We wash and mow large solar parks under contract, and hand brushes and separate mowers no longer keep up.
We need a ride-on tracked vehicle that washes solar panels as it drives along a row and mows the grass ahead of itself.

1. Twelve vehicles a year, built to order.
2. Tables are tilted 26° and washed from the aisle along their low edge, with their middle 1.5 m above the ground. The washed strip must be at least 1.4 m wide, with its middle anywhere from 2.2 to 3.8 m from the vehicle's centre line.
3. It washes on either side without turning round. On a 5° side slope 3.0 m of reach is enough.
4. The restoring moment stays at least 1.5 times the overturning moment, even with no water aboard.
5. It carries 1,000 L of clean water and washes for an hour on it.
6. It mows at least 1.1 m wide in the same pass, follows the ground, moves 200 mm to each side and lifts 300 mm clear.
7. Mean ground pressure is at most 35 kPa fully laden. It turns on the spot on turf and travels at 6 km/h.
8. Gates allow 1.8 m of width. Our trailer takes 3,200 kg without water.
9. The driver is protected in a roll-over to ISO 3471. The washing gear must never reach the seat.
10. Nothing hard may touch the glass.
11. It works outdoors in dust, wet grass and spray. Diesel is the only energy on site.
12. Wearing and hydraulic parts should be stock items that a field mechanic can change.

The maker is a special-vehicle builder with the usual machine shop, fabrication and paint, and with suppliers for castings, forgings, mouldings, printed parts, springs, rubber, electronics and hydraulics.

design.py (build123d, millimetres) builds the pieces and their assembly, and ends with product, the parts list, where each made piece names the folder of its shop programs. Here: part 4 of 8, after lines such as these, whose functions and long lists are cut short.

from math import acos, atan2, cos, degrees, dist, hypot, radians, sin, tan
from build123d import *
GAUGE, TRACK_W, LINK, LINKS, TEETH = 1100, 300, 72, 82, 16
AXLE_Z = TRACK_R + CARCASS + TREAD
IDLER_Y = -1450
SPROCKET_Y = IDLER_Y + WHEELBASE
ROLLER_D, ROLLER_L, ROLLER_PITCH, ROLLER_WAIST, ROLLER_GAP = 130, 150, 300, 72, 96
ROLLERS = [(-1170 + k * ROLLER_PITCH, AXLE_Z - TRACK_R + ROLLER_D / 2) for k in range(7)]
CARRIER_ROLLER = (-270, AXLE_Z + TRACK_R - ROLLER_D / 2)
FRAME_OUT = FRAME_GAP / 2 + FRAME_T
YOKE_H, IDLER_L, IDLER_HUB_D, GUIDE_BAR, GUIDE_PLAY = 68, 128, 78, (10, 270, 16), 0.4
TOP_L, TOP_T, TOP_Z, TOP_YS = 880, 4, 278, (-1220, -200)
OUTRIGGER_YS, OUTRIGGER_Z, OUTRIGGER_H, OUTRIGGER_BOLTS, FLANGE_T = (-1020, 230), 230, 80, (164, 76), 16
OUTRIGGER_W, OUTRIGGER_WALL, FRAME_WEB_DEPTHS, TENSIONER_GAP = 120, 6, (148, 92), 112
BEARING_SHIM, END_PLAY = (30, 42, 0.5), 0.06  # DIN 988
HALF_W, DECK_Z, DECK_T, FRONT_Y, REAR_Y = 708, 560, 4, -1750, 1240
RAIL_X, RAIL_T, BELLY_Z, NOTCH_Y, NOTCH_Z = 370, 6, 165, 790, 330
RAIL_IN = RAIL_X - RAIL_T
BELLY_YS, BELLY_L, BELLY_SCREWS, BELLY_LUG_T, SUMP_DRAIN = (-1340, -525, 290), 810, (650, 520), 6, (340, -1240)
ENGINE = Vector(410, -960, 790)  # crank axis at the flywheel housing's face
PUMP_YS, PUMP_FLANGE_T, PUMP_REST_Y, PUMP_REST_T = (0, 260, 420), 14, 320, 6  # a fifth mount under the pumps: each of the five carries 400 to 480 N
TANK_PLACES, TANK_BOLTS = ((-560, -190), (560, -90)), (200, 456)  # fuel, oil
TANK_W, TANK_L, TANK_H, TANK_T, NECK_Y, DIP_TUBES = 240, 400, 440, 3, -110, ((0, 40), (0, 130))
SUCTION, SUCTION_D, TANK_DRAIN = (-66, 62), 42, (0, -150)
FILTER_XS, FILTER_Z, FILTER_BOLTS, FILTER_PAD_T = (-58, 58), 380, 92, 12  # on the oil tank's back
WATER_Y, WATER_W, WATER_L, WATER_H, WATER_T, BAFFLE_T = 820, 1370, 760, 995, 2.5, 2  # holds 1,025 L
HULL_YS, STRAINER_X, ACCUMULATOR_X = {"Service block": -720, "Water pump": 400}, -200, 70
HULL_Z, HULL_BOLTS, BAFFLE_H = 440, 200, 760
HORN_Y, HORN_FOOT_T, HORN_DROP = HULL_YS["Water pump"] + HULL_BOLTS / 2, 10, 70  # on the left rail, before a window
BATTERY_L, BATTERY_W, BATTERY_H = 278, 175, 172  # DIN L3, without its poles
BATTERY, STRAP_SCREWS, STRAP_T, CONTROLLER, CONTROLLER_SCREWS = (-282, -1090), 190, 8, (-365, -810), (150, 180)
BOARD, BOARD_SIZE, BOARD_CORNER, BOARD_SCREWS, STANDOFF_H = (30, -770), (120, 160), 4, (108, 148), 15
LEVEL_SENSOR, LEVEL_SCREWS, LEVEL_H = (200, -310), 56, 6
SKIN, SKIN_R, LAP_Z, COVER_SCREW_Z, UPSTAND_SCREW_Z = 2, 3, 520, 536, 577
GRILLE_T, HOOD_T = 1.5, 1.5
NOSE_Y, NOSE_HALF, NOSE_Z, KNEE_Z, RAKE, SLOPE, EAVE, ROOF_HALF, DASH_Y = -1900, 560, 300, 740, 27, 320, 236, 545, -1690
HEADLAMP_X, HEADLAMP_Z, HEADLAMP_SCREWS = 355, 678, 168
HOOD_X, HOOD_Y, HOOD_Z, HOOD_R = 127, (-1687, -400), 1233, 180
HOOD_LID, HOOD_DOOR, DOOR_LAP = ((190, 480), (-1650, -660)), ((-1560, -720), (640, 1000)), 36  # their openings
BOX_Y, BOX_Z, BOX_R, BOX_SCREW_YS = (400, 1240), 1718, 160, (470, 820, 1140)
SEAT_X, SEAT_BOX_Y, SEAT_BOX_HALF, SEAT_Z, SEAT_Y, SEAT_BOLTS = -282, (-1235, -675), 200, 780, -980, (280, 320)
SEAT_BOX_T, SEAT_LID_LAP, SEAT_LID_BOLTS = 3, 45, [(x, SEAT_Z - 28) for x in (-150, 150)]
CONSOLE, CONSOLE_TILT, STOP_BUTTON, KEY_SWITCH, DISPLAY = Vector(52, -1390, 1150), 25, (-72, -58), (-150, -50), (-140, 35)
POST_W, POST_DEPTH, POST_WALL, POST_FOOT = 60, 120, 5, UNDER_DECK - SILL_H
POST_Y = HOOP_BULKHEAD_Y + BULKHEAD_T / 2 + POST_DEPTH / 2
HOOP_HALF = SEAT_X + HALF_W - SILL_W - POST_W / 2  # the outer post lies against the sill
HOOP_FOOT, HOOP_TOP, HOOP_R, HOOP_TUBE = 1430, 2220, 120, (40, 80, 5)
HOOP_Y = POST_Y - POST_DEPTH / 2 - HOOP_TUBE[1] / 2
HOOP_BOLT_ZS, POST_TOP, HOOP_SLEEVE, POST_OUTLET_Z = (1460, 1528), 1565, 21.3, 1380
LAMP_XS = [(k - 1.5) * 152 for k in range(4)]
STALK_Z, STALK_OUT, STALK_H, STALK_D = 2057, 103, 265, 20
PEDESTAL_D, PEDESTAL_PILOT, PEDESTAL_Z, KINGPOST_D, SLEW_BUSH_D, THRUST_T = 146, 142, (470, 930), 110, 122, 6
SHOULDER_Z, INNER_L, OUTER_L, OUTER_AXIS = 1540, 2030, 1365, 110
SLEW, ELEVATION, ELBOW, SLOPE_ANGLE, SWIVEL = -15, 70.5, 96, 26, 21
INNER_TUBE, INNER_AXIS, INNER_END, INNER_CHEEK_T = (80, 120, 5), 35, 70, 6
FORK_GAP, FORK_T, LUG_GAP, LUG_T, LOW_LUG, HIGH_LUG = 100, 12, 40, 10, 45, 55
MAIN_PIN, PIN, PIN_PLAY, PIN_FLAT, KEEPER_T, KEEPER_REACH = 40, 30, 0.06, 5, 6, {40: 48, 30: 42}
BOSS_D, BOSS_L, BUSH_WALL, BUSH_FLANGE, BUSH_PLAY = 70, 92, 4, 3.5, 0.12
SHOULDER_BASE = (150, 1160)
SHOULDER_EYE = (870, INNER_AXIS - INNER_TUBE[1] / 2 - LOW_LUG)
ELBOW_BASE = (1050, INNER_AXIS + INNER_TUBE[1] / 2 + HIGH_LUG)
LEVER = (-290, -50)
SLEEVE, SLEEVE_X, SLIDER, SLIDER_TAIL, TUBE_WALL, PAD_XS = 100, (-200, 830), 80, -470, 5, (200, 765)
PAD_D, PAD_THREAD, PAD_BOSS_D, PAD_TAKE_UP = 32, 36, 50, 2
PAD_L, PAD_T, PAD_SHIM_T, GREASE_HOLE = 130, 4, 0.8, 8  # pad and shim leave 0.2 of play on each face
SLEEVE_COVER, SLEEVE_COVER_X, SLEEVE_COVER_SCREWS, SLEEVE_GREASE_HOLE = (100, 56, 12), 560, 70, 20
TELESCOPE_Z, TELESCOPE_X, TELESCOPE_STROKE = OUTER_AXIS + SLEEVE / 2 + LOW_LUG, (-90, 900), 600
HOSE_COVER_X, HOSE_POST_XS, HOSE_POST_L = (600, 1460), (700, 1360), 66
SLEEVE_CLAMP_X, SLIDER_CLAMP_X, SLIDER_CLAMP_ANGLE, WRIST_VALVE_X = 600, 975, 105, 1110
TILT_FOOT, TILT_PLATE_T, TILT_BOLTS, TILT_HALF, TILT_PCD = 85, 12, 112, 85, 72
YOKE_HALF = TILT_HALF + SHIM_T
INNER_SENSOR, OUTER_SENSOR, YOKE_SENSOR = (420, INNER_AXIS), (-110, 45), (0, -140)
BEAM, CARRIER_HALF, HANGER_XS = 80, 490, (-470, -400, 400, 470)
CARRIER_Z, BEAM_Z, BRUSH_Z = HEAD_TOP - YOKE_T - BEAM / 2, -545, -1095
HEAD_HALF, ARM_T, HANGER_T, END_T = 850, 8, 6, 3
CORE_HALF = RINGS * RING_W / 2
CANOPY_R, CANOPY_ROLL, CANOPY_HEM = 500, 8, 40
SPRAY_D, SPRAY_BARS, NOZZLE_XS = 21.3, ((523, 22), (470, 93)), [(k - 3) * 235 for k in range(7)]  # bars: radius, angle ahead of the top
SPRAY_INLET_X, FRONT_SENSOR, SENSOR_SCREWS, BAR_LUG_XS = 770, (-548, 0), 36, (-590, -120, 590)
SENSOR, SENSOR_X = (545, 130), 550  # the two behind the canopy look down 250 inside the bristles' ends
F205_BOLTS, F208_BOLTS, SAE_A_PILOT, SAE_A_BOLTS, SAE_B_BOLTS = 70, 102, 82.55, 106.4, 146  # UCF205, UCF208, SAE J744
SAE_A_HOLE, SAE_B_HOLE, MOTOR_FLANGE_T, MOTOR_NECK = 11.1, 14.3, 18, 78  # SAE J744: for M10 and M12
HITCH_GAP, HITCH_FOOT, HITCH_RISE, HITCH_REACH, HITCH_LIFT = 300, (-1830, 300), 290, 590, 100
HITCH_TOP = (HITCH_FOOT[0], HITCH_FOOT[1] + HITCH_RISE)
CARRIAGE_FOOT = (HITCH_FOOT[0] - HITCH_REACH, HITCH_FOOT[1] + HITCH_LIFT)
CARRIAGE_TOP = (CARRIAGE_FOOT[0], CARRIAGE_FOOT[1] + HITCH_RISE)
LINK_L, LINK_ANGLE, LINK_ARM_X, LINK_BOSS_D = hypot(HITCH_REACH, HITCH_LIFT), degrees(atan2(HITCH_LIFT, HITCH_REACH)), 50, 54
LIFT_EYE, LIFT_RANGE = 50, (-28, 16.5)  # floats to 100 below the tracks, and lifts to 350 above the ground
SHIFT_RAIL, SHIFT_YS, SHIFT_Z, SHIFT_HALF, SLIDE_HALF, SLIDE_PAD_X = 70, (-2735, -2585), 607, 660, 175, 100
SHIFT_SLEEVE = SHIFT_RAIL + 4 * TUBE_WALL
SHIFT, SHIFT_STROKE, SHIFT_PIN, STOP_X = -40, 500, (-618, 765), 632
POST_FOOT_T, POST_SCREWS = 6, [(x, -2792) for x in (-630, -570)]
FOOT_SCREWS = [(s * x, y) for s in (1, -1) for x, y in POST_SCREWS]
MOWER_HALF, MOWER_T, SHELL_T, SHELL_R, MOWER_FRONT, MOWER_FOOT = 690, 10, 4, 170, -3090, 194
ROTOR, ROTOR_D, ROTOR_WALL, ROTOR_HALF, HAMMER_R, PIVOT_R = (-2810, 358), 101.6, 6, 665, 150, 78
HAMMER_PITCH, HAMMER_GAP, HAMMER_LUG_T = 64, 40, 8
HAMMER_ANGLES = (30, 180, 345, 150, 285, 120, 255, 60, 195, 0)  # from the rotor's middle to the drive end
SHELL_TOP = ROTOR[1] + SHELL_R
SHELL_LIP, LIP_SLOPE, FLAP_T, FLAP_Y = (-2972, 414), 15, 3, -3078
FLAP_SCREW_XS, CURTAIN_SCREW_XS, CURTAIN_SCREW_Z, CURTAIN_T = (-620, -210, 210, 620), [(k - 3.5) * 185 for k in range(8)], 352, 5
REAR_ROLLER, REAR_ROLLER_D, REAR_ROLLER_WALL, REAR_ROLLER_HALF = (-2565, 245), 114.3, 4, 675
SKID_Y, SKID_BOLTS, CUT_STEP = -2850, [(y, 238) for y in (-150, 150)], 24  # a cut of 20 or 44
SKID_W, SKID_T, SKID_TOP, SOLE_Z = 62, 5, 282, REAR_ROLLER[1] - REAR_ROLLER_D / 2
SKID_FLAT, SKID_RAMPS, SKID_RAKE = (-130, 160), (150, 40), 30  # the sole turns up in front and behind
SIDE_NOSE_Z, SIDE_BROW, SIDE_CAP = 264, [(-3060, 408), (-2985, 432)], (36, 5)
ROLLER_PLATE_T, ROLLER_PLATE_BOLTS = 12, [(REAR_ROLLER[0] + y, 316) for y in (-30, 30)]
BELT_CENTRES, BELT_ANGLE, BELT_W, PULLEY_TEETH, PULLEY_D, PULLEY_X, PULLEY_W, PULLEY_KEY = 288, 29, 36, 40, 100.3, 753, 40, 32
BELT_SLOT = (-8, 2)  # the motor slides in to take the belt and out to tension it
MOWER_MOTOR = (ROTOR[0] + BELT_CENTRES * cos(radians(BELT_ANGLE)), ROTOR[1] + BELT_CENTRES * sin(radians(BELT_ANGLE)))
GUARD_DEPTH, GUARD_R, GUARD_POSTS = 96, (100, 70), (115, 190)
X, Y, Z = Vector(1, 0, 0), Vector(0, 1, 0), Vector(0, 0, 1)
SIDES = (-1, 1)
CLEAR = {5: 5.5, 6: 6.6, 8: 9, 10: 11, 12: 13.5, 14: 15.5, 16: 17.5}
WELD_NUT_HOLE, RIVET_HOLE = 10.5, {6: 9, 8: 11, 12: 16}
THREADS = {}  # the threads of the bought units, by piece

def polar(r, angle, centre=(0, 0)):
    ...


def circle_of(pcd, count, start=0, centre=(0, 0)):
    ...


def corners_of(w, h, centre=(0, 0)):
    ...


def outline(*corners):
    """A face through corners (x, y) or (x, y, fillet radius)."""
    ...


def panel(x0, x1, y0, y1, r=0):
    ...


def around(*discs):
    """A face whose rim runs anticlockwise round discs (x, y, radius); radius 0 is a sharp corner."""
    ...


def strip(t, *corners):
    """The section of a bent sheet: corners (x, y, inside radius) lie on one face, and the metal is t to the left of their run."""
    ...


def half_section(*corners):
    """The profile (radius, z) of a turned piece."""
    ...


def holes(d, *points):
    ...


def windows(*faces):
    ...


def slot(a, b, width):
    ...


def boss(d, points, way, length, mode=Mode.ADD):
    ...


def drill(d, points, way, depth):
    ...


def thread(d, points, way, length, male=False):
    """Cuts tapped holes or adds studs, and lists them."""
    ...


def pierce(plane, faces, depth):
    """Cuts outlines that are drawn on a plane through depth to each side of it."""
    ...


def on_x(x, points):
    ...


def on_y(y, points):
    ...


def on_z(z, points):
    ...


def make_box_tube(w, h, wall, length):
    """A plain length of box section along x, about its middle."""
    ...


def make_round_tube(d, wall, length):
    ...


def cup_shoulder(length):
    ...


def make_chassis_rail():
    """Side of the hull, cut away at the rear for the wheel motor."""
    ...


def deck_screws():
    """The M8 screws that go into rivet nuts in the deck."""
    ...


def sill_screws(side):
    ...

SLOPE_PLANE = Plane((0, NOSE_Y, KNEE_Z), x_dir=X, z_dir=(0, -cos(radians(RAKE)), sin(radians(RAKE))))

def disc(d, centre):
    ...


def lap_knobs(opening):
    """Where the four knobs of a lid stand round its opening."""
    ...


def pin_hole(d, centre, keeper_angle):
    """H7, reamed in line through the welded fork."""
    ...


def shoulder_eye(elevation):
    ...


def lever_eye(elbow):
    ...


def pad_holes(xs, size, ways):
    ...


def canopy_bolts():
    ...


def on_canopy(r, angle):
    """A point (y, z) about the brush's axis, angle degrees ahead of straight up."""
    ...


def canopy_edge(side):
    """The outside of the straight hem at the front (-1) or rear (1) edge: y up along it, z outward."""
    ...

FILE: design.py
def make_carriage_cheek():
    half, front = SHIFT_SLEEVE / 2 + 0.2, SHIFT_YS[0] - 64
    with BuildPart() as part:
        with BuildSketch(Plane.YZ):
            add(outline((front, SHIFT_Z - 62, 15), (CARRIAGE_FOOT[0] - 58, SHIFT_Z - 62, 20), (CARRIAGE_FOOT[0] - 42, CARRIAGE_FOOT[1] - 42, 36), (CARRIAGE_FOOT[0] + 42, CARRIAGE_FOOT[1] - 42, 40), (CARRIAGE_TOP[0] + 42, CARRIAGE_TOP[1] + 42, 40), (CARRIAGE_TOP[0] - 40, CARRIAGE_TOP[1] + 42, 40), (SHIFT_YS[1], SHIFT_Z + 62, 40), (front, SHIFT_Z + 62, 15)))
            windows(*[panel(y - half, y + half, SHIFT_Z - half, SHIFT_Z + half, 10) for y in SHIFT_YS])
            pin_hole(PIN, CARRIAGE_FOOT, 90)
            pin_hole(PIN, CARRIAGE_TOP, 270)
        extrude(amount=FORK_T / 2, both=True)
    return part.part


def make_shift_sleeve():
    """Pads above, below and on one side; the two sleeves turn these sides outward."""
    with BuildPart() as part:
        add(make_box_tube(SHIFT_SLEEVE, SHIFT_SLEEVE, TUBE_WALL, 2 * SLIDE_HALF))
        pad_holes((-SLIDE_PAD_X, SLIDE_PAD_X), SHIFT_SLEEVE, (-Y, Z, -Z))
        drill(GREASE_HOLE, [(0, -SHIFT_SLEEVE / 2, 0)], Y, TUBE_WALL)
    return part.part


def make_trunnion_plate():
    """Face of the carriage: two pad adjusters, a grease nipple, and the tower in which the shift cylinder hangs."""
    half, z = HITCH_GAP / 2, SHIFT_PIN[1]
    with BuildPart() as part:
        with BuildSketch(Plane.XZ):
            add(outline((-half, SHIFT_Z - 50), (half, SHIFT_Z - 50), (half, SHIFT_Z + 48), (58, SHIFT_Z + 48, 15), (24, z + 28, 20), (-24, z + 28, 20), (-58, SHIFT_Z + 48, 15), (-half, SHIFT_Z + 48)))
            holes(CLEAR[12], (0, z))
            holes(PAD_THREAD, (-SLIDE_PAD_X, SHIFT_Z), (SLIDE_PAD_X, SHIFT_Z))
            holes(GREASE_HOLE, (0, SHIFT_Z))
        extrude(amount=LUG_T / 2, both=True)
    return part.part


def make_pad_adjuster():
    """Its tip bears on a pad's key, and its head stands 3 off the plate for following the pad as it is shimmed."""
    with BuildPart() as part:
        revolve(half_section((0, 0), (28, 0), (28, 7), (25, 10), (0, 10)), Axis.Z)
        THREADS["Pad adjuster"] = thread(PAD_THREAD, [(0, 0, 0)], -Z, LUG_T + 3 - PAD_TAKE_UP, male=True)
        with BuildSketch(Plane.XY.offset(10)):
            RegularPolygon(6, 6, major_radius=False)
        extrude(amount=-8, mode=Mode.SUBTRACT)
    return part.part


def make_shift_rail():
    with BuildPart() as part:
        add(make_box_tube(SHIFT_RAIL, SHIFT_RAIL, TUBE_WALL, 2 * SHIFT_HALF))
        drill(RIVET_HOLE[12], [(STOP_X - 30, -SHIFT_RAIL / 2, -12)], Y, TUBE_WALL)
    return part.part


def make_rail_cap():
    with BuildPart() as part:
        with BuildSketch(Plane.YZ):
            RectangleRounded(SHIFT_RAIL - 2 * TUBE_WALL - 0.3, SHIFT_RAIL - 2 * TUBE_WALL - 0.3, TUBE_WALL)
            holes(16, (0, 0))
        extrude(amount=FLANGE_T / 2, both=True)
    return part.part


def make_shift_post():
    x, z = SHIFT_PIN
    with BuildPart() as part:
        with BuildSketch(Plane.XZ):
            add(outline((-SHIFT_HALF + 2, SHELL_TOP + POST_FOOT_T), (x + 60, SHELL_TOP + POST_FOOT_T), (x + 60, SHIFT_Z + 50, 60), (x + 38, z + 38, 25), (-SHIFT_HALF + 2, z + 38, 25)))
            pin_hole(PIN, SHIFT_PIN, 270)
        extrude(amount=LUG_T / 2, both=True)
    return part.part


def make_post_foot():
    """Bolts the post, or at the other end the stop, down through the shell into the counter blade."""
    y = POST_SCREWS[0][1]
    with BuildPart() as part:
        with BuildSketch():
            add(panel(2 - SHIFT_HALF, SHIFT_PIN[0] + 66, y - 15, y + 26, 6))
            holes(CLEAR[8], *POST_SCREWS)
        extrude(amount=POST_FOOT_T / 2, both=True)
    return part.part


def make_shift_stop():
    """The carriage meets it only when the cylinder is unpinned; in work the cylinder's own ends limit the shift."""
    with BuildPart() as part:
        with BuildSketch(Plane.XZ):
            add(panel(STOP_X - 65, SHIFT_HALF - 4, SHELL_TOP + POST_FOOT_T, SHIFT_Z + 42, 8))
            holes(CLEAR[12], (STOP_X - 30, SHIFT_Z - 12))
        extrude(amount=LUG_T)
    return part.part


# ---------------------------------------------------------------- mower

SHELL_BACK = [(-2700, SHELL_TOP), (-2625, 400), (-2625, 312)]
LIP_PLANE = Plane((0, *SHELL_LIP), x_dir=X, z_dir=(0, -sin(radians(LIP_SLOPE)), cos(radians(LIP_SLOPE))))


def make_mower_shell():
    """Rolled round the rotor, with a lip in front for the flap."""
    crest = ROTOR[0] - SHELL_R * tan(radians(32.5))
    with BuildPart() as part:
        with BuildSketch(Plane.YZ):
            add(strip(-SHELL_T, polar(-50, LIP_SLOPE, SHELL_LIP), (*SHELL_LIP, 6), (crest, SHELL_TOP, SHELL_R - SHELL_T), (*SHELL_BACK[0], 6), (*SHELL_BACK[1], 6), SHELL_BACK[2]))
        extrude(amount=MOWER_HALF, both=True)
        drill(CLEAR[8], on_z(SHELL_TOP, FOOT_SCREWS), -Z, SHELL_T)
        pierce(LIP_PLANE, [disc(CLEAR[6], (x, -32)) for x in FLAP_SCREW_XS], 5)
    return part.part


def mower_side(side):
    """Side plate with a flange turned outward in front, cut away above the skid's nose and heel; rotor and roller go up into its two slots."""
    with BuildPart() as part:
        with BuildSketch(Plane.XY.offset(MOWER_FOOT)):
            add(strip(side * MOWER_T, (side * MOWER_HALF, -2490), (side * MOWER_HALF, MOWER_FRONT, 2 * MOWER_T), (side * (MOWER_HALF + 62), MOWER_FRONT)))
        extrude(amount=400)
        rear = [(MOWER_MOTOR[0] - 60, 548, 10), (MOWER_MOTOR[0] - 20, 574, 30), (-2489, 574, 30), (-2489, 500), (-2480, 500), (-2480, 600)] if side > 0 else [(-2690, 538, 30), (-2489, 330, 30), (-2480, 300), (-2480, 600)]
        pierce(Plane.YZ, [outline((-3100, 600), (-3100, SIDE_BROW[0][1]), SIDE_BROW[0], (*SIDE_BROW[1], 40), (-2925, 538, 150), *rear)], MOWER_HALF + 70)
        pierce(Plane.YZ, [outline((-3110, SIDE_NOSE_Z), (-3110, MOWER_FOOT), (SKID_Y + SKID_FLAT[0] + 10, MOWER_FOOT), (-3062, SIDE_NOSE_Z))], MOWER_HALF + 70)
        heel = SKID_Y + SKID_FLAT[1]
        pierce(Plane.YZ, [outline((heel - 12, MOWER_FOOT), (heel + 42, MOWER_FOOT), (heel + 42, MOWER_FOOT + 30, 5))], MOWER_HALF + 70)
        pierce(Plane.YZ, [slot(ROTOR, (ROTOR[0], 100), 44), slot(REAR_ROLLER, (REAR_ROLLER[0], 100), 28)], MOWER_HALF + 70)
        start, depth = side * MOWER_HALF, side * X
        drill(CLEAR[14], on_x(start, corners_of(F208_BOLTS, F208_BOLTS, ROTOR)), depth, MOWER_T)
        drill(CLEAR[12], on_x(start, [(SKID_Y + y, z) for y, z in SKID_BOLTS]), depth, MOWER_T)
        drill(12, on_x(start, ROLLER_PLATE_BOLTS), depth, MOWER_T)
        pierce(Plane.XZ.offset(-MOWER_FRONT), [slot(*[(side * (MOWER_HALF + 47), z) for z in (335, 380)], 10)], 2 * MOWER_T)
        if side > 0:
            seats = [(MOWER_MOTOR, SAE_A_PILOT + 0.25)] + [(p, CLEAR[10]) for p in circle_of(SAE_A_BOLTS, 2, BELT_ANGLE + 90, MOWER_MOTOR)]
            pierce(Plane.YZ.offset(start), [slot(*[polar(r, BELT_ANGLE, p) for r in BELT_SLOT], d) for p, d in seats], MOWER_T)
            drill(8, on_x(start, [polar(r, BELT_ANGLE, ROTOR) for r in GUARD_POSTS]), X, MOWER_T)
    return part.part


def make_drive_side():
    return mower_side(1)


def make_plain_side():
    return mower_side(-1)


def make_side_cap():
    """Lies on the side plate's brow, and closes the top of its flange."""
    (y0, z0), (y1, z1) = SIDE_BROW
    with BuildPart() as part:
        with BuildSketch(Plane.YZ):
            add(strip(SIDE_CAP[1], (MOWER_FRONT - MOWER_T, z0), (y0, z0, 10), (y0 + 0.75 * (y1 - y0), z0 + 0.75 * (z1 - z0))))
        extrude(amount=SIDE_CAP[0] / 2, both=True)
    return part.part


def make_nut_plate():
    """Tapped horseshoe behind the mower motor's flange, so that the belt is tensioned with one spanner from outside"""
    r = SAE_A_BOLTS / 2 + 14
    with BuildPart() as part:
        with BuildSketch():
            Circle(r)
            windows(slot((0, 0), (0, -r), MOTOR_NECK + 2))
            windows(panel(-r, r, -r, -14))
            holes(10, *circle_of(SAE_A_BOLTS, 2))
        extrude(amount=-12)
    return part.part


def make_rail_bracket():
    (y0, z0), (y1, z1) = SHELL_BACK[:2]
    with BuildPart() as part:
        with BuildSketch(Plane.YZ):
            add(outline((SHIFT_YS[0] - 48, z0), (y0, z0), (y0 + (y1 - y0) * 0.5, (z0 + z1) / 2), (y0 + 62, (z0 + z1) / 2 + 10, 8), (y0 + 70, SHIFT_Z - 40, 20), (SHIFT_YS[1] + 45, SHIFT_Z - 40, 10), (SHIFT_YS[1] + 45, SHIFT_Z + 42, 15), (SHIFT_YS[0] - 48, SHIFT_Z + 42, 15)))
            holes(CLEAR[16], *[(y, SHIFT_Z) for y in SHIFT_YS])
        extrude(amount=MOWER_T / 2, both=True)
    return part.part


def make_counter_blade():
    with BuildPart() as part:
        with BuildSketch(Plane.YZ):
            Rectangle(30, 10)
        extrude(amount=MOWER_HALF - 20, both=True)
        drill(8, [(x, 0, 5) for x, _ in FOOT_SCREWS], -Z, 10)
    return part.part


def make_roller_plate():
    """Carries the roller's bearing; the second row of holes lowers it with the skids for the higher cut."""
    (y, z), top = REAR_ROLLER, ROLLER_PLATE_BOLTS[0][1] + CUT_STEP + 17
    with BuildPart() as part:
        with BuildSketch(Plane.YZ):
            add(panel(y - 52, y + 52, z - 50, top, 14))
            holes(36, REAR_ROLLER)
            holes(10, *corners_of(F205_BOLTS, F205_BOLTS, REAR_ROLLER))
            holes(CLEAR[12], *[(u, v + up) for u, v in ROLLER_PLATE_BOLTS for up in (0, CUT_STEP)])
        extrude(amount=ROLLER_PLATE_T / 2, both=True)
    return part.part


def make_flap():
    """Blue-grey front strip; the curtain hangs from its flange."""
    back = polar(-12, LIP_SLOPE, SHELL_LIP)
    y = FLAP_Y + FLAP_T
    with BuildPart() as part:
        with BuildSketch(Plane.YZ):
            add(strip(-FLAP_T, back, (y, SHELL_LIP[1] + (y - SHELL_LIP[0]) * tan(radians(LIP_SLOPE)), 4), (y, CURTAIN_SCREW_Z - 14)))
        extrude(amount=MOWER_HALF - 2, both=True)
        pierce(LIP_PLANE, [disc(CLEAR[6], (x, -32)) for x in FLAP_SCREW_XS], 5)
        drill(CLEAR[6], [(x, FLAP_Y, CURTAIN_SCREW_Z) for x in CURTAIN_SCREW_XS], Y, FLAP_T)
    return part.part


def make_curtain():
    """Slit from below so that it gives to the grass."""
    with BuildPart() as part:
        with BuildSketch(Plane.XZ):
            add(panel(4 - MOWER_HALF, MOWER_HALF - 4, -142, 10))
            windows(*[slot((k * 92, -30), (k * 92, -160), 3) for k in range(-7, 8)])
            holes(7, *[(x, 0) for x in CURTAIN_SCREW_XS])
        extrude(amount=CURTAIN_T)
    return part.part


def make_curtain_strip():
    with BuildPart() as part:
        with BuildSketch(Plane.XZ):
            RectangleRounded(2 * MOWER_HALF - 8, 20, 2)
            holes(CLEAR[6], *[(x, 0) for x in CURTAIN_SCREW_XS])
        extrude(amount=3)
    return part.part


def sole_line(lift=0, short=0):
    """The skid's underside from nose to heel, or a line lift above it that ends short of the nose."""
    front, back = [(y - s * lift * tan(radians(SKID_RAKE / 2)), SOLE_Z + lift) for y, s in zip(SKID_FLAT, SIDES)]
    return [polar(SKID_RAMPS[0] - short, 180 - SKID_RAKE, front), (*front, 30), (*back, 30), polar(SKID_RAMPS[1], SKID_RAKE, back)]


def make_skid():
    """Web that is welded on the sole and backs its nose; the second row of holes sets a higher cut."""
    foot = sole_line(SKID_T, short=50)
    with BuildPart() as part:
        with BuildSketch(Plane.YZ):
            add(outline(*foot, (foot[-1][0], SKID_TOP, 10), (foot[0][0] + 26, SKID_TOP, 10)))
            holes(CLEAR[12], *[(y, z + up) for y, z in SKID_BOLTS for up in (0, CUT_STEP)])
        extrude(amount=SKID_T / 2, both=True)
    return part.part


def make_skid_sole():
    """Its nose rises 75 and stands ahead of the side plate, so that the floating mower rides up a step."""
    with BuildPart() as part:
        with BuildSketch(Plane.YZ):
            add(strip(SKID_T, *sole_line()))
        extrude(amount=SKID_W / 2, both=True)
    return part.part


def make_rotor_tube():
    """The welded rotor is straightened, ground on its journals, and balanced in two planes to G 6.3 (ISO 21940)."""
    return make_round_tube(ROTOR_D, ROTOR_WALL, 2 * ROTOR_HALF)


def make_balance_weight():
    """One at each end of the rotor; the balancing machine says where it is welded on and how much is ground off it."""
    with BuildPart() as part:
        with BuildSketch(Plane.YZ):
            RectangleRounded(30, 22, 3)
        extrude(amount=HAMMER_LUG_T)
    return part.part


def stub(tube_d, wall, journal, shoulder, end, stock=0):
    """The profile of a stub that plugs a tube at z = 0; stock is left on the journal for grinding."""
    r, plug = journal / 2 - 0.01, tube_d / 2 - wall - 0.1
    return [(0, -16), (plug - 1, -16), (plug, -15), (plug, 0), (tube_d / 2, 0), (tube_d / 2, 8), (r + 5, 8, 2), (r + 5, shoulder), (r + stock, shoulder), (r + stock, end - 1 - stock), (r - 1, end)]


def make_rotor_stub(stock=0):
    with BuildPart() as part:
        revolve(half_section(*stub(ROTOR_D, ROTOR_WALL, 40, 22, 87, stock), (0, 87)), Axis.Z)
    return part.part


def pulley_key_ends():
    return [PULLEY_X + PULLEY_W / 2 - ROTOR_HALF + s * (PULLEY_KEY - 8) / 2 for s in SIDES]


def make_drive_stub(stock=0):
    """Journal 40, then the pulley's seat 25 with a key 8 x 7."""
    seat, end = PULLEY_X - ROTOR_HALF, PULLEY_X + PULLEY_W - ROTOR_HALF
    with BuildPart() as part:
        revolve(half_section(*stub(ROTOR_D, ROTOR_WALL, 40, 22, seat, stock), (12.49, seat), (12.49, end - 0.8), (11.7, end), (0, end)), Axis.Z)
        extrude(Plane.YZ.offset(8.5) * slot(*[(0, z) for z in pulley_key_ends()], 8), 6, mode=Mode.SUBTRACT)
    return part.part


def make_hammer_lug():
    with BuildPart() as part:
        with BuildSketch():
            add(around((PIVOT_R, 0, 19), (36, 27, 0), (36, -27, 0)))
            holes(ROTOR_D, (0, 0))
            holes(12.5, (PIVOT_R, 0))
        extrude(amount=HAMMER_LUG_T / 2, both=True)
    return part.part


def make_hammer():
    """Forged flail about its bolt, with a bevelled edge that leads toward +y."""
    reach = HAMMER_R - PIVOT_R
    with BuildPart() as part:
        with BuildSketch():
            add(outline((0, -11), (reach - 14, -11, 14), (reach - 2, 20), (reach - 3, 20.5), (reach - 24, 3, 8), (0, 9)))
        extrude(amount=42, both=True)
        extrude([Plane.XZ * outline((-5, s * 19.7), (24, s * 19.7), (46, s * 43), (-5, s * 43)) for s in SIDES], 30, both=True, mode=Mode.SUBTRACT)
        boss(34, [(0, 0, -19.7)], Z, 39.4)
        drill(12.4, [(0, 0, -30)], Z, 60)
    return part.part


def make_roller_tube():
    return make_round_tube(REAR_ROLLER_D, REAR_ROLLER_WALL, 2 * REAR_ROLLER_HALF)


def make_roller_stub():
    with BuildPart() as part:
        revolve(half_section(*stub(REAR_ROLLER_D, REAR_ROLLER_WALL, 25, 13, 60 + ROLLER_PLATE_T), (0, 60 + ROLLER_PLATE_T)), Axis.Z)
    return part.part


def make_pulley():
    with BuildPart() as part:
        with BuildSketch():
            Circle(PULLEY_D / 2)
            holes(5, *circle_of(PULLEY_D - 2, PULLEY_TEETH, 180 / PULLEY_TEETH))
            holes(25, (0, 0))
            windows(panel(0, 15.8, -4, 4))
        extrude(amount=PULLEY_W)
        add([Pos(0, 0, z) * make_round_tube(PULLEY_D + 8, 10, 1.5) for z in (0, PULLEY_W - 1.5)])  # flanges
        drill(9, [(-30, 0, PULLEY_W / 2)], -X, PULLEY_D / 2)
        THREADS["Pulley"] = thread(8, [(-30, 0, PULLEY_W / 2)], X, 19)
    return part.part


def make_belt():
    """Drawn without its teeth"""
    with BuildPart() as part:
        with BuildSketch():
            add(slot((0, 0), (BELT_CENTRES, 0), PULLEY_D + 5))
            windows(slot((0, 0), (BELT_CENTRES, 0), PULLEY_D))
        extrude(amount=BELT_W)
    return part.part


def guard_outline(grow):
    return around((0, 0, GUARD_R[0] + grow), (BELT_CENTRES, 0, GUARD_R[1] + grow))


def make_guard_rim():
    with BuildPart() as part:
        with BuildSketch():
            add(guard_outline(SKIN))
            windows(guard_outline(0), Rot(0, 0, degrees(atan2(GUARD_R[0] - GUARD_R[1], BELT_CENTRES))) * panel(140, 146, -GUARD_R[0] - 10, -GUARD_R[1]))
        extrude(amount=GUARD_DEPTH - 8)
    return part.part


def make_guard_lid():
    with BuildPart() as part:
        with BuildSketch():
            add(guard_outline(SKIN / 2))
            holes(CLEAR[8], *[(x, 0) for x in GUARD_POSTS])
        extrude(amount=SKIN)
    return part.part


# ---------------------------------------------------------------- standard fasteners

HEX = {6: (10, 4), 8: (13, 5.3), 10: (16, 6.4), 12: (18, 7.5), 14: (21, 8.8), 16: (24, 10)}
LOCK_NUT = {6: (5.2, 7), 8: (6.8, 9.2), 10: (8.4, 11.4), 12: (10.8, 14.4), 14: (12.8, 17)}


def make_bolt(d, length):
    with BuildPart() as part:
        with BuildSketch():
            RegularPolygon(HEX[d][0] / 2, 6, major_radius=False)
        extrude(amount=HEX[d][1])
        boss(d, [(0, 0, 0)], -Z, length)
    return part.part


def make_nut(d):
    with BuildPart() as part:
        with BuildSketch():
            RegularPolygon(HEX[d][0] / 2, 6, major_radius=False)
        extrude(amount=LOCK_NUT[d][0])
        boss(HEX[d][0] * 0.88, [(0, 0, 0)], Z, LOCK_NUT[d][1])
        drill(d, [(0, 0, 0)], Z, 20)
    return part.part


def make_hammer_bolt():
    """The hammer swings on its plain shank; the lock nut is only run up to the lug."""
    with BuildPart() as part:
        add(make_bolt(12, 52))
        THREADS["Hammer bolt"] = thread(12, [(0, 0, -52)], -Z, 23, male=True)
    return part.part


def make_weld_nut():
    """DIN 929, M8."""
    with BuildPart() as part:
        with BuildSketch():
            RegularPolygon(7, 6, major_radius=False)
        extrude(amount=6.5)
        boss(WELD_NUT_HOLE - 0.1, [(0, 0, 0)], -Z, 1.5)
        THREADS["Weld nut"] = thread(8, [(0, 0, -1.5)], Z, 8)
    return part.part


def make_rivet_nut(name, d, wall):
    """Flush blind rivet nut. It is plain through the wall and for the 3 that setting folds up, and threaded beyond; drawn without that bulge"""
    plain = wall + 3
    with BuildPart() as part:
        boss(RIVET_HOLE[d] + 0.04, [(0, 0, 0)], -Z, plain + d + 1)
        drill(d + 0.6, [(0, 0, 0)], -Z, plain)
        THREADS[name] = thread(d, [(0, 0, -plain)], -Z, d + 1)
    return part.part


def make_button_screw(d, length):
    with BuildPart() as part:
        revolve(half_section((0, -length), (d / 2, -length), (d / 2, 0), (d * 0.875, 0), (d * 0.875, d * 0.15), (d * 0.4, d * 0.55), (0, d * 0.55)), Axis.Z)
    return part.part

def make_cap_screw(d, length):
    head = HEX[d][0]
    with BuildPart() as part:
        revolve(half_section((0, -length), (d / 2, -length), (d / 2, 0), (head / 2, 0), (head / 2, d), (0, d)), Axis.Z)
    return part.part


def make_tapping_screw(length):
    with BuildPart() as part:
        revolve(half_section((0, -length), (0.5, -length), (2.4, 3.84 - length), (2.4, 0), (4.55, 0), (4.55, 2.3), (3.05, 4), (0, 4)), Axis.Z)
    return part.part


def make_pan_screw():
    with BuildPart() as part:
        revolve(half_section((0, -6), (1.5, -6), (1.5, 0), (2.8, 0), (2.8, 1.1), (1.6, 2.4), (0, 2.4)), Axis.Z)
    return part.part


def make_set_screw(d, length):
    with BuildPart() as part:
        boss(d, [(0, 0, 0)], -Z, length)
    return part.part


def make_clinch_nut():
    with BuildPart() as part:
        revolve(half_section((3, -0.9), (4.35, -0.9), (4.35, 0), (5.5, 0), (5.5, 4), (3, 4)), Axis.Z)
    return part.part


# ---------------------------------------------------------------- placing

WHERE = {}  # the places of each piece's copies


def copies(name, piece, *places):
    WHERE[name] = [p for group in places for p in (group if isinstance(group, list) else [group])]
    return [place * piece for place in WHERE[name]]


def at(point, z=Z, x=None):
    """A place at point with its z axis along z."""
    return Location(Plane(Vector(point), x_dir=x, z_dir=z))


def each(points, z=Z, frame=Location()):
    return [frame * at(p, z) for p in points]


def both_sides(plane, lift, points=((0, 0),)):
    """Places on a plane of the +x side, lift above it, and their mirror images; z stays outward."""
    spots = [plane.from_local_coords((*p, lift)) for p in points]
    return [at((s * p.X, p.Y, p.Z), (s * plane.z_dir.X, plane.z_dir.Y, plane.z_dir.Z), (0, 0, 1)) for s in SIDES for p in spots] if abs(plane.z_dir.Z) < 1e-6 else []


def flat_pair(plane, lift):
    """A flat piece on a plane of the +x side, and the same piece turned over on the other side."""
    p, x, z = plane.origin + plane.z_dir * lift, plane.x_dir, plane.z_dir
    return [at((s * p.X, p.Y, p.Z), (z.X, s * z.Y, s * z.Z), (s * x.X, x.Y, x.Z)) for s in SIDES]


def ram_places(frame, base, end):
    """The places of barrel and rod between two pins (x, z) of a frame."""
    lean = Rot(0, -degrees(atan2(end[1] - base[1], end[0] - base[0])), 0)
    return [frame * Pos(p[0], 0, p[1]) * lean for p in (base, end)]


def pin_place(frame, centre, angle, side=-1):
    """A pin through (x, z) of a frame, with its keeper on the given side and pointing at angle."""
    return frame * at((centre[0], 0, centre[1]), side * Y, (cos(radians(angle)), 0, sin(radians(angle))))


def ends(places, half):
    """Both ends of each place's z axis, half from its middle, facing outward."""
    return [p * Rot(90 - 90 * s, 0, 0) * Pos(0, 0, half) for p in places for s in SIDES]


def shifted(places, x=0, y=0, z=0):
    return [p * Pos(x, y, z) for p in places]


def flipped(places):
    return [p * Rot(180, 0, 0) for p in places]


def behind(places, grip):
    """The places of the nuts for bolts that pass through grip."""
    return flipped(shifted(places, z=-grip))


def among(kind, places):
    """The copies of a kind that stand at the given places."""
    return (kind, *[k for k, p in enumerate(WHERE[kind], 1) if any(p is q for q in places)])


def named(*kinds):
    """Copies by kind: "Pin" gives all of them, ("Pin", 1, 2) those two."""
    return [f"{name}-{k}" for kind in kinds for name, *numbers in [kind if isinstance(kind, tuple) else (kind,)] for k in numbers or range(1, len(WHERE[name]) + 1)]


def of_side(side, *kinds):
    """The first (0) or second (1) half of each kind's copies."""
    return [(kind, *range(side * n + 1, side * n + n + 1)) for kind in kinds for n in [len(WHERE[kind]) // 2]]


def joined_by(how, host, *guests):
    """Joins in which each kind of guest is shared out evenly, in order, among the host's copies."""
    hosts = named(host)
    return [[hosts[k * len(hosts) // n], others[k * len(others) // n], how] for others in map(named, guests) for n in [max(len(hosts), len(others))] for k in range(n)]


def seen(frame, way):
    """A vector of a frame, in the product's axes."""
    return [round(c, 6) + 0 for c in (frame * Pos(way)).position - frame.position]


def line(frame, way):
    return {"at": [round(c, 4) for c in frame.position], "axis": seen(frame, way)}


def joint(name, on, moves, frame, way, kind="hinge", **more):
    return {"name": name, "type": kind, "on": on, "moves": moves, **line(frame, way), **more}


def place_of(copy):
    name, number = copy.rsplit("-", 1)
    return WHERE[name][int(number) - 1]


def first(*kinds):
    return [{"put": named(*kinds)}]


def put(way, travel, *kinds, frame=None):
    """Steps for copies that come along an axis of their own, or of a frame; those of a kind that come the same way share a step."""
    steps = {}
    for kind in kinds:
        for copy in named(kind):
            steps.setdefault((kind, *seen(frame or place_of(copy), way)), []).append(copy)
    return [{"put": names, "from": list(key[1:]), "travel": travel} for key, names in steps.items()]


def put_by(moves, *kinds, frame=None):
    """A step for each copy that comes by several straight moves, given from its place outward."""
    return [{"put": [copy], "path": [seen(frame or place_of(copy), move) for move in moves]} for copy in named(*kinds)]


def put_unit(frame, way, travel, *kinds):
    """One step for the parts of a bought unit."""
    return [{"put": named(*kinds), "from": seen(frame, way), "travel": travel}]


def put_group(name, frame, way, travel, *steps):
    """Steps that build a group aside and bring it in."""
    return [{"group": name, "steps": [step for run in steps for step in run]}, {"put": [f"@{name}"], "from": seen(frame, way), "travel": travel}]


def screws(*kinds):
    return put(Z, 40, *kinds)


def run(body, frame, *corners):
    return [(body, (frame * Pos(p)).position) for p in corners]


def cable(d, *runs, sweep=6):
    """A hose or wire along the corners of its runs, each rounded to sweep diameters if its legs allow."""
    bodies, points = zip(*[corner for r in runs for corner in r])
    legs = [b - a for a, b in zip(points, points[1:])]
    room = [leg.length / (2 if 0 < k < len(legs) - 1 else 1) for k, leg in enumerate(legs)]
    stops = [(bodies[0], points[0], legs[0])]
    for k, (a, b) in enumerate(zip(legs, legs[1:]), 1):
        reach = min(room[k - 1], room[k], max(sweep * d * tan(radians(a.get_angle(b)) / 2), d))
        stops += [(bodies[k], points[k] - a.normalized() * reach, a), (bodies[k], points[k] + b.normalized() * reach, b)]
    stops += [(bodies[-1], points[-1], legs[-1])]
    kept = [s for k, s in enumerate(stops) if k in (0, len(stops) - 1) or min((s[1] - stops[k - 1][1]).length, (s[1] - points[-1]).length) > d]
    return {"d": d, "finish": "black rubber", "through": [[body, [round(c, 1) for c in p], [round(c, 3) for c in way.normalized()]] for body, p, way in kept]}


def lead(d, *corners):
    """A hose or wire that stays on the carrier."""
    return cable(d, run("frame", Location(), *corners))


def strand(path, aside, side, first=0, last=None):
    """One line of a bundle whose corners are (body, frame, point, half width): aside of its plane, and on one side within it."""
    points = [(frame * Pos(p)).position for _, frame, p, _ in path]
    ways = [(b - a).normalized() for a, b in zip(points, points[1:])]
    corners = []
    for (body, frame, _, half), p, a, b in zip(path, points, ways[:1] + ways, ways + ways[-1:]):
        across = Vector(seen(frame, Y))
        way = min(a, b, key=lambda leg: abs(leg.dot(across)))
        normal = way.cross(across).normalized()
        offset = normal.cross(way) * aside + normal * (side * half)
        corners.append((body, p + offset - way * (offset.dot(a + b) / (1 + a.dot(b)))))
    return corners[first:last]


if __name__ == "__main__":
    home = Location()
    tracks = [Pos(s * GAUGE / 2, 0, 0) for s in SIDES]
    frame_webs = [[t * Pos(0, y + s * (OUTRIGGER_W - OUTRIGGER_WALL) / 2, TOP_Z) for t in tracks for s in SIDES] for y in OUTRIGGER_YS]
    rollers = [t * at((0, *p), X) for t in tracks for p in ROLLERS + [CARRIER_ROLLER]]
    idlers = [t * at((0, IDLER_Y, AXLE_Z), X) for t in tracks]
    wheel_motors = [at((s * (GAUGE / 2 - FRAME_OUT), SPROCKET_Y, AXLE_Z), s * X, Z) for s in SIDES]
    bearings = ends(rollers, cup_shoulder(ROLLER_L)) + ends(idlers, cup_shoulder(IDLER_L))
    cones = shifted(bearings, z=END_PLAY / 2)
    tanks = [Pos(*p, DECK_Z) for p in TANK_PLACES]
    water = Pos(0, WATER_Y, DECK_Z)
    suction = tanks[1] * at((SUCTION[0], -TANK_L / 2, TANK_T + SUCTION[1]), -Y)
    poles = [Pos(BATTERY[0] + s * 112, BATTERY[1] + 55, DECK_Z + BATTERY_H) for s in SIDES]
    engine = Pos(ENGINE)
    pumps = [engine * Pos(0, y, 0) for y in PUMP_YS]
    pump_rest = Pos(ENGINE.X, ENGINE.Y + PUMP_REST_Y, DECK_Z)
    hull = {name: Pos(-RAIL_IN, y, HULL_Z) for name, y in HULL_YS.items()} | {"Water strainer": Pos(STRAINER_X, REAR_Y - RAIL_T, HULL_Z) * Rot(0, 0, -90)}
    horn = Pos(RAIL_IN, HORN_Y, HULL_Z) * Rot(0, 0, 180)
    horn_nut = horn * at((0, 0, 0), X)
    filter_pad = tanks[1] * at((0, TANK_L / 2, FILTER_Z), Y, X)
    filters = [tanks[1] * Pos(x, TANK_L / 2 + FILTER_PAD_T, FILTER_Z) * Rot(0, 0, 90) for x in FILTER_XS]
    drains = [t * at((*TANK_DRAIN, 0), -Z) for t in tanks]
    fuse_box = Pos(*BOARD, DECK_Z)
    belly_spots = [(s, y + e * BELLY_SCREWS[1] / 2) for s in SIDES for y in BELLY_YS for e in SIDES]
    hull_bolts = [unit * at((10, *p), X) for unit in hull.values() for p in circle_of(HULL_BOLTS, 2)]
    deck_nuts, hull_nuts = [Pos(*p, DECK_Z) for p in deck_screws()], shifted(hull_bolts, z=-10)
    sill_nuts = [[at((s * HALF_W, *p), s * X) for p in sill_screws(s)] for s in SIDES]
    slope = Location(SLOPE_PLANE)
    hood_face, box_face = at((0, HOOD_Y[0], 0), -Y, X), at((0, BOX_Y[0] + SKIN - GRILLE_T, 0), -Y, X)
    lid_planes = [(Pos(0, 0, HOOD_Z), HOOD_LID), (at((HALF_W, 0, 0), X, Y), HOOD_DOOR)]
    lid_knobs = [plane * Pos(p) for plane, opening in lid_planes for p in lap_knobs(opening)]
    headlamps = [Pos(s * HEADLAMP_X, NOSE_Y - SKIN, HEADLAMP_Z) for s in SIDES]
    console = Pos(CONSOLE) * Rot(0, -CONSOLE_TILT, 0)
    seat_box_ends = [Pos(SEAT_X, y, 0) * Rot(0, 0, a) for y, a in zip(SEAT_BOX_Y, (0, 180))]
    seat_lid_bolts = [end * at(p, -Y) for end in seat_box_ends for p in on_y(-SEAT_BOX_T, SEAT_LID_BOLTS)]
    hoop, shear_wall = Pos(SEAT_X, HOOP_Y, 0), Pos(SEAT_X, POST_Y - POST_DEPTH / 2, 0)
    lamps = [hoop * Pos(x, 0, HOOP_TOP + HOOP_TUBE[0] / 2) for x in LAMP_XS]
    stalk = hoop * Pos(HOOP_HALF + HOOP_TUBE[0] / 2, 0, STALK_Z)
    beacon = stalk * Pos(STALK_OUT, 0, STALK_H)
    hoop_bolts = each([(s * HOOP_HALF, -HOOP_TUBE[1] / 2, z) for s in SIDES for z in HOOP_BOLT_ZS], -Y, hoop)

    turret = Rot(0, 0, SLEW)
    inner = turret * Pos(0, 0, SHOULDER_Z) * Rot(0, -ELEVATION, 0)
    outer = inner * Pos(INNER_L, 0, 0) * Rot(0, ELBOW, 0)
    boom = outer * Pos(0, 0, OUTER_AXIS)
    tip = boom * Pos(OUTER_L, 0, 0)
    wrist = tip * Rot(0, ELEVATION - ELBOW - SLOPE_ANGLE, 0)
    head = wrist * Rot(0, 0, SWIVEL)
    brush = head * Pos(0, 0, BRUSH_Z)
    boom_bosses = [inner * at((x, 0, 0), Y, Z) for x in (0, INNER_L)]
    lugs = [inner * Pos(SHOULDER_EYE[0], 0, SHOULDER_EYE[1]) * Rot(0, 180, 0), inner * Pos(ELBOW_BASE[0], 0, ELBOW_BASE[1]), outer * Pos(TELESCOPE_X[0], 0, TELESCOPE_Z), outer * Pos(TELESCOPE_X[1], 0, TELESCOPE_Z) * Rot(0, 0, 180)]
    lug_pairs = [[lug * Pos(0, s * (LUG_GAP + LUG_T) / 2, 0) for s in SIDES] for lug in lugs]
    shoulder_ram = flipped(ram_places(turret, SHOULDER_BASE, shoulder_eye(ELEVATION)))
    elbow_ram = ram_places(inner, ELBOW_BASE, lever_eye(ELBOW))
    telescope_ram = ram_places(outer, *[(x, TELESCOPE_Z) for x in TELESCOPE_X])
    hose_posts = each([(x, -INNER_TUBE[0] / 2, INNER_AXIS) for x in HOSE_POST_XS], -Y, inner)
    hose_clamps = [boom * at((SLEEVE_CLAMP_X, -SLEEVE / 2, 0), -Y, X), boom * at((SLIDER_CLAMP_X, -SLIDER / 2, 0), -Y, X) * Rot(0, 0, SLIDER_CLAMP_ANGLE)]
    small_valves = [boom * at((WRIST_VALVE_X, -SLIDER / 2, 0), -Y, X), head * at((-250, -BEAM / 2, CARRIER_Z), -Y, X)]
    selector_bolts = [v * Pos(*p, 42) for v in small_valves for p in circle_of(90, 2)]
    sleeves = [Pos(0, y, SHIFT_Z) * Rot(0, 0, a) for y, a in zip(SHIFT_YS, (0, 180))]
    boom_pads = [boom * at(X * x + way * (SLEEVE / 2), way, X) for x in PAD_XS for way in (Y, -Y, Z, -Z)]
    face_pads, *other_pads = [[f * at(X * x + way * (SHIFT_SLEEVE / 2), way, X) for x in (-SLIDE_PAD_X, SLIDE_PAD_X)] for f in sleeves for way in (-Y, Z, -Z)]
    shift_pads = [p for pair in other_pads for p in pair]
    shift_faces = [f * at(way * (SHIFT_SLEEVE / 2), way, X) for f in sleeves for way in (-Y, Z, -Z)]
    sleeve_cover = boom * at((SLEEVE_COVER_X, 0, -SLEEVE / 2), -Z, X)
    level_sensors = [Pos(*LEVEL_SENSOR, DECK_Z)] + [f * at((x, y, z), Y, X) for f, y, (x, z) in ((inner, INNER_TUBE[0] / 2, INNER_SENSOR), (outer, FORK_GAP / 2 + FORK_T, OUTER_SENSOR), (wrist, YOKE_HALF + LUG_T, YOKE_SENSOR))]
    level_screws = [s * Pos(*p, LEVEL_H) for s in level_sensors for p in circle_of(LEVEL_SCREWS, 2)]
    tilt_ends = [wrist * at((0, s * TILT_HALF, 0), s * Y, X) for s in SIDES]
    distance_sensors = [brush * Pos(s * (SENSOR_X - 17), *SENSOR) * Rot(0, 0, 90 - 90 * s) for s in SIDES] + [brush * Pos(17, *FRONT_SENSOR) * Rot(0, 0, 180)]
    hems = [brush * Location(canopy_edge(s)) * Pos(0, 14 - CANOPY_HEM, 0) for s in SIDES]
    bars = [brush * Pos(0, *on_canopy(*bar)) * Rot(bar[1] % 90, 0, 0) for bar in SPRAY_BARS]
    hubs = [brush * at((s * CORE_HALF, 0, 0), s * X, -Y) for s in SIDES]
    brush_motor = brush * at((HEAD_HALF + ARM_T, 0, 0), -X, -Y)
    brush_bearing = brush * at((-HEAD_HALF - ARM_T, 0, 0), -X, -Z)
    brush_motor_bolts = each(on_z(-MOTOR_FLANGE_T, circle_of(SAE_A_BOLTS, 2)), -Z, brush_motor)
    brush_flange_bolts = [brush_bearing * Pos(*p, 14) for p in corners_of(F205_BOLTS, F205_BOLTS)]
    canopy_bolt_places = [brush * at((s * (HEAD_HALF + ARM_T), *p), s * X) for s in SIDES for p in canopy_bolts()]

    across = Rot(0, 0, 90)  # its x runs to the rear, its y to the driver's right
    links = [Pos(0, *HITCH_FOOT) * Rot(180 - LINK_ANGLE, 0, 0), Pos(0, *CARRIAGE_TOP) * Rot(-LINK_ANGLE, 0, 0)]
    long_bosses, short_bosses = [[link * at((0, y, 0), X, s * Z) for link, s in zip(links, SIDES)] for y in (0, LINK_L)]
    lift_rams = [ram_places(Pos(s * (HITCH_GAP - LIFT_EYE - 1) / 2, 0, 0) * across, HITCH_TOP, CARRIAGE_FOOT) for s in SIDES]
    mower = Pos(SHIFT, 0, 0)
    shift_line = Pos(0, SHIFT_YS[0], 0)
    shift_ram = ram_places(shift_line, (0, SHIFT_PIN[1]), (SHIFT + SHIFT_PIN[0], SHIFT_PIN[1]))
    rotor, rear_roller = mower * at((0, *ROTOR), X, Y), mower * at((0, *REAR_ROLLER), X, Y)
    # Each hammer has a twin that stands opposite it, as far from the middle on the other half: their pulls cancel, and the tube runs straight.
    hammer_angles = [a + 180 for a in reversed(HAMMER_ANGLES)] + list(HAMMER_ANGLES)
    stations = [rotor * Pos(0, 0, (k + 0.5 - len(HAMMER_ANGLES)) * HAMMER_PITCH) * Rot(0, 0, a) for k, a in enumerate(hammer_angles)]
    rotor_bearings, roller_bearings = ends([rotor], MOWER_HALF + MOWER_T), ends([rear_roller], MOWER_HALF + MOWER_T + ROLLER_PLATE_T)
    belt_line = rotor * Rot(0, 0, BELT_ANGLE)
    mower_motor = belt_line * Pos(BELT_CENTRES, 0, MOWER_HALF) * Rot(0, 0, -90)
    mower_motor_bolts = each(on_z(MOWER_T, circle_of(SAE_A_BOLTS, 2)), Z, mower_motor)
    pulleys = [rotor * Pos(0, 0, PULLEY_X), mower_motor * Pos(0, 0, PULLEY_X - MOWER_HALF)]
    guard = belt_line * Pos(0, 0, MOWER_HALF + MOWER_T)
    curtain = mower * Pos(0, FLAP_Y, CURTAIN_SCREW_Z)
    skids = [mower * Pos(s * (MOWER_HALF + MOWER_T + SKID_T / 2), SKID_Y, 0) for s in SIDES]
    skid_bolts = [skid * at((s * SKID_T / 2, *p), s * X) for skid, s in zip(skids, SIDES) for p in SKID_BOLTS]
    rotor_bolts = [b * Pos(*p, 14) for b in rotor_bearings for p in corners_of(F208_BOLTS, F208_BOLTS)]
    flap_screws = each([(x, -32, FLAP_T) for x in FLAP_SCREW_XS], Z, mower * Location(LIP_PLANE))
    curtain_screws = each([(x, -CURTAIN_T - 3, 0) for x in CURTAIN_SCREW_XS], -Y, curtain)
    stop_screw = mower * shift_line * at((STOP_X - 30, -SHIFT_RAIL / 2 - LUG_T, SHIFT_Z - 12), -Y)
    greased = [(Pos(0, 0, sum(PEDESTAL_Z) / 2), PEDESTAL_D)] + [(b, BOSS_D) for b in boom_bosses] + [(b, LINK_BOSS_D) for pair in zip(long_bosses, short_bosses) for b in pair]

    boom_pins = [pin_place(turret, (0, SHOULDER_Z), 225), pin_place(outer, (0, 0), 110)]
    fork_pins = [pin_place(turret, SHOULDER_BASE, 225), pin_place(outer, LEVER, 50)]
    lug_pins = [pin_place(lug, (0, 0), 200, side) for lug, side in zip(lugs, (-1, -1, -1, 1))]
    post_pin = pin_place(mower * shift_line, SHIFT_PIN, 270)
    hitch_pins = [pin_place(across, p, angle) for p, angle in ((HITCH_FOOT, 90), (HITCH_TOP, 270), (CARRIAGE_FOOT, 90), (CARRIAGE_TOP, 270))]
    boom_keepers = shifted(boom_pins, z=FORK_GAP / 2 + FORK_T)
    keepers = shifted(fork_pins, z=FORK_GAP / 2 + FORK_T) + shifted(lug_pins, z=LUG_GAP / 2 + LUG_T) + shifted([post_pin], z=SHIFT_RAIL / 2 + LUG_T) + shifted(hitch_pins, z=HITCH_GAP / 2 + FORK_T)

    assembly = Compound(children=[
        *copies("Chassis rail", make_chassis_rail(), [Pos(s * (RAIL_X - RAIL_T / 2), 0, 0) for s in SIDES]),  # Chassis rail
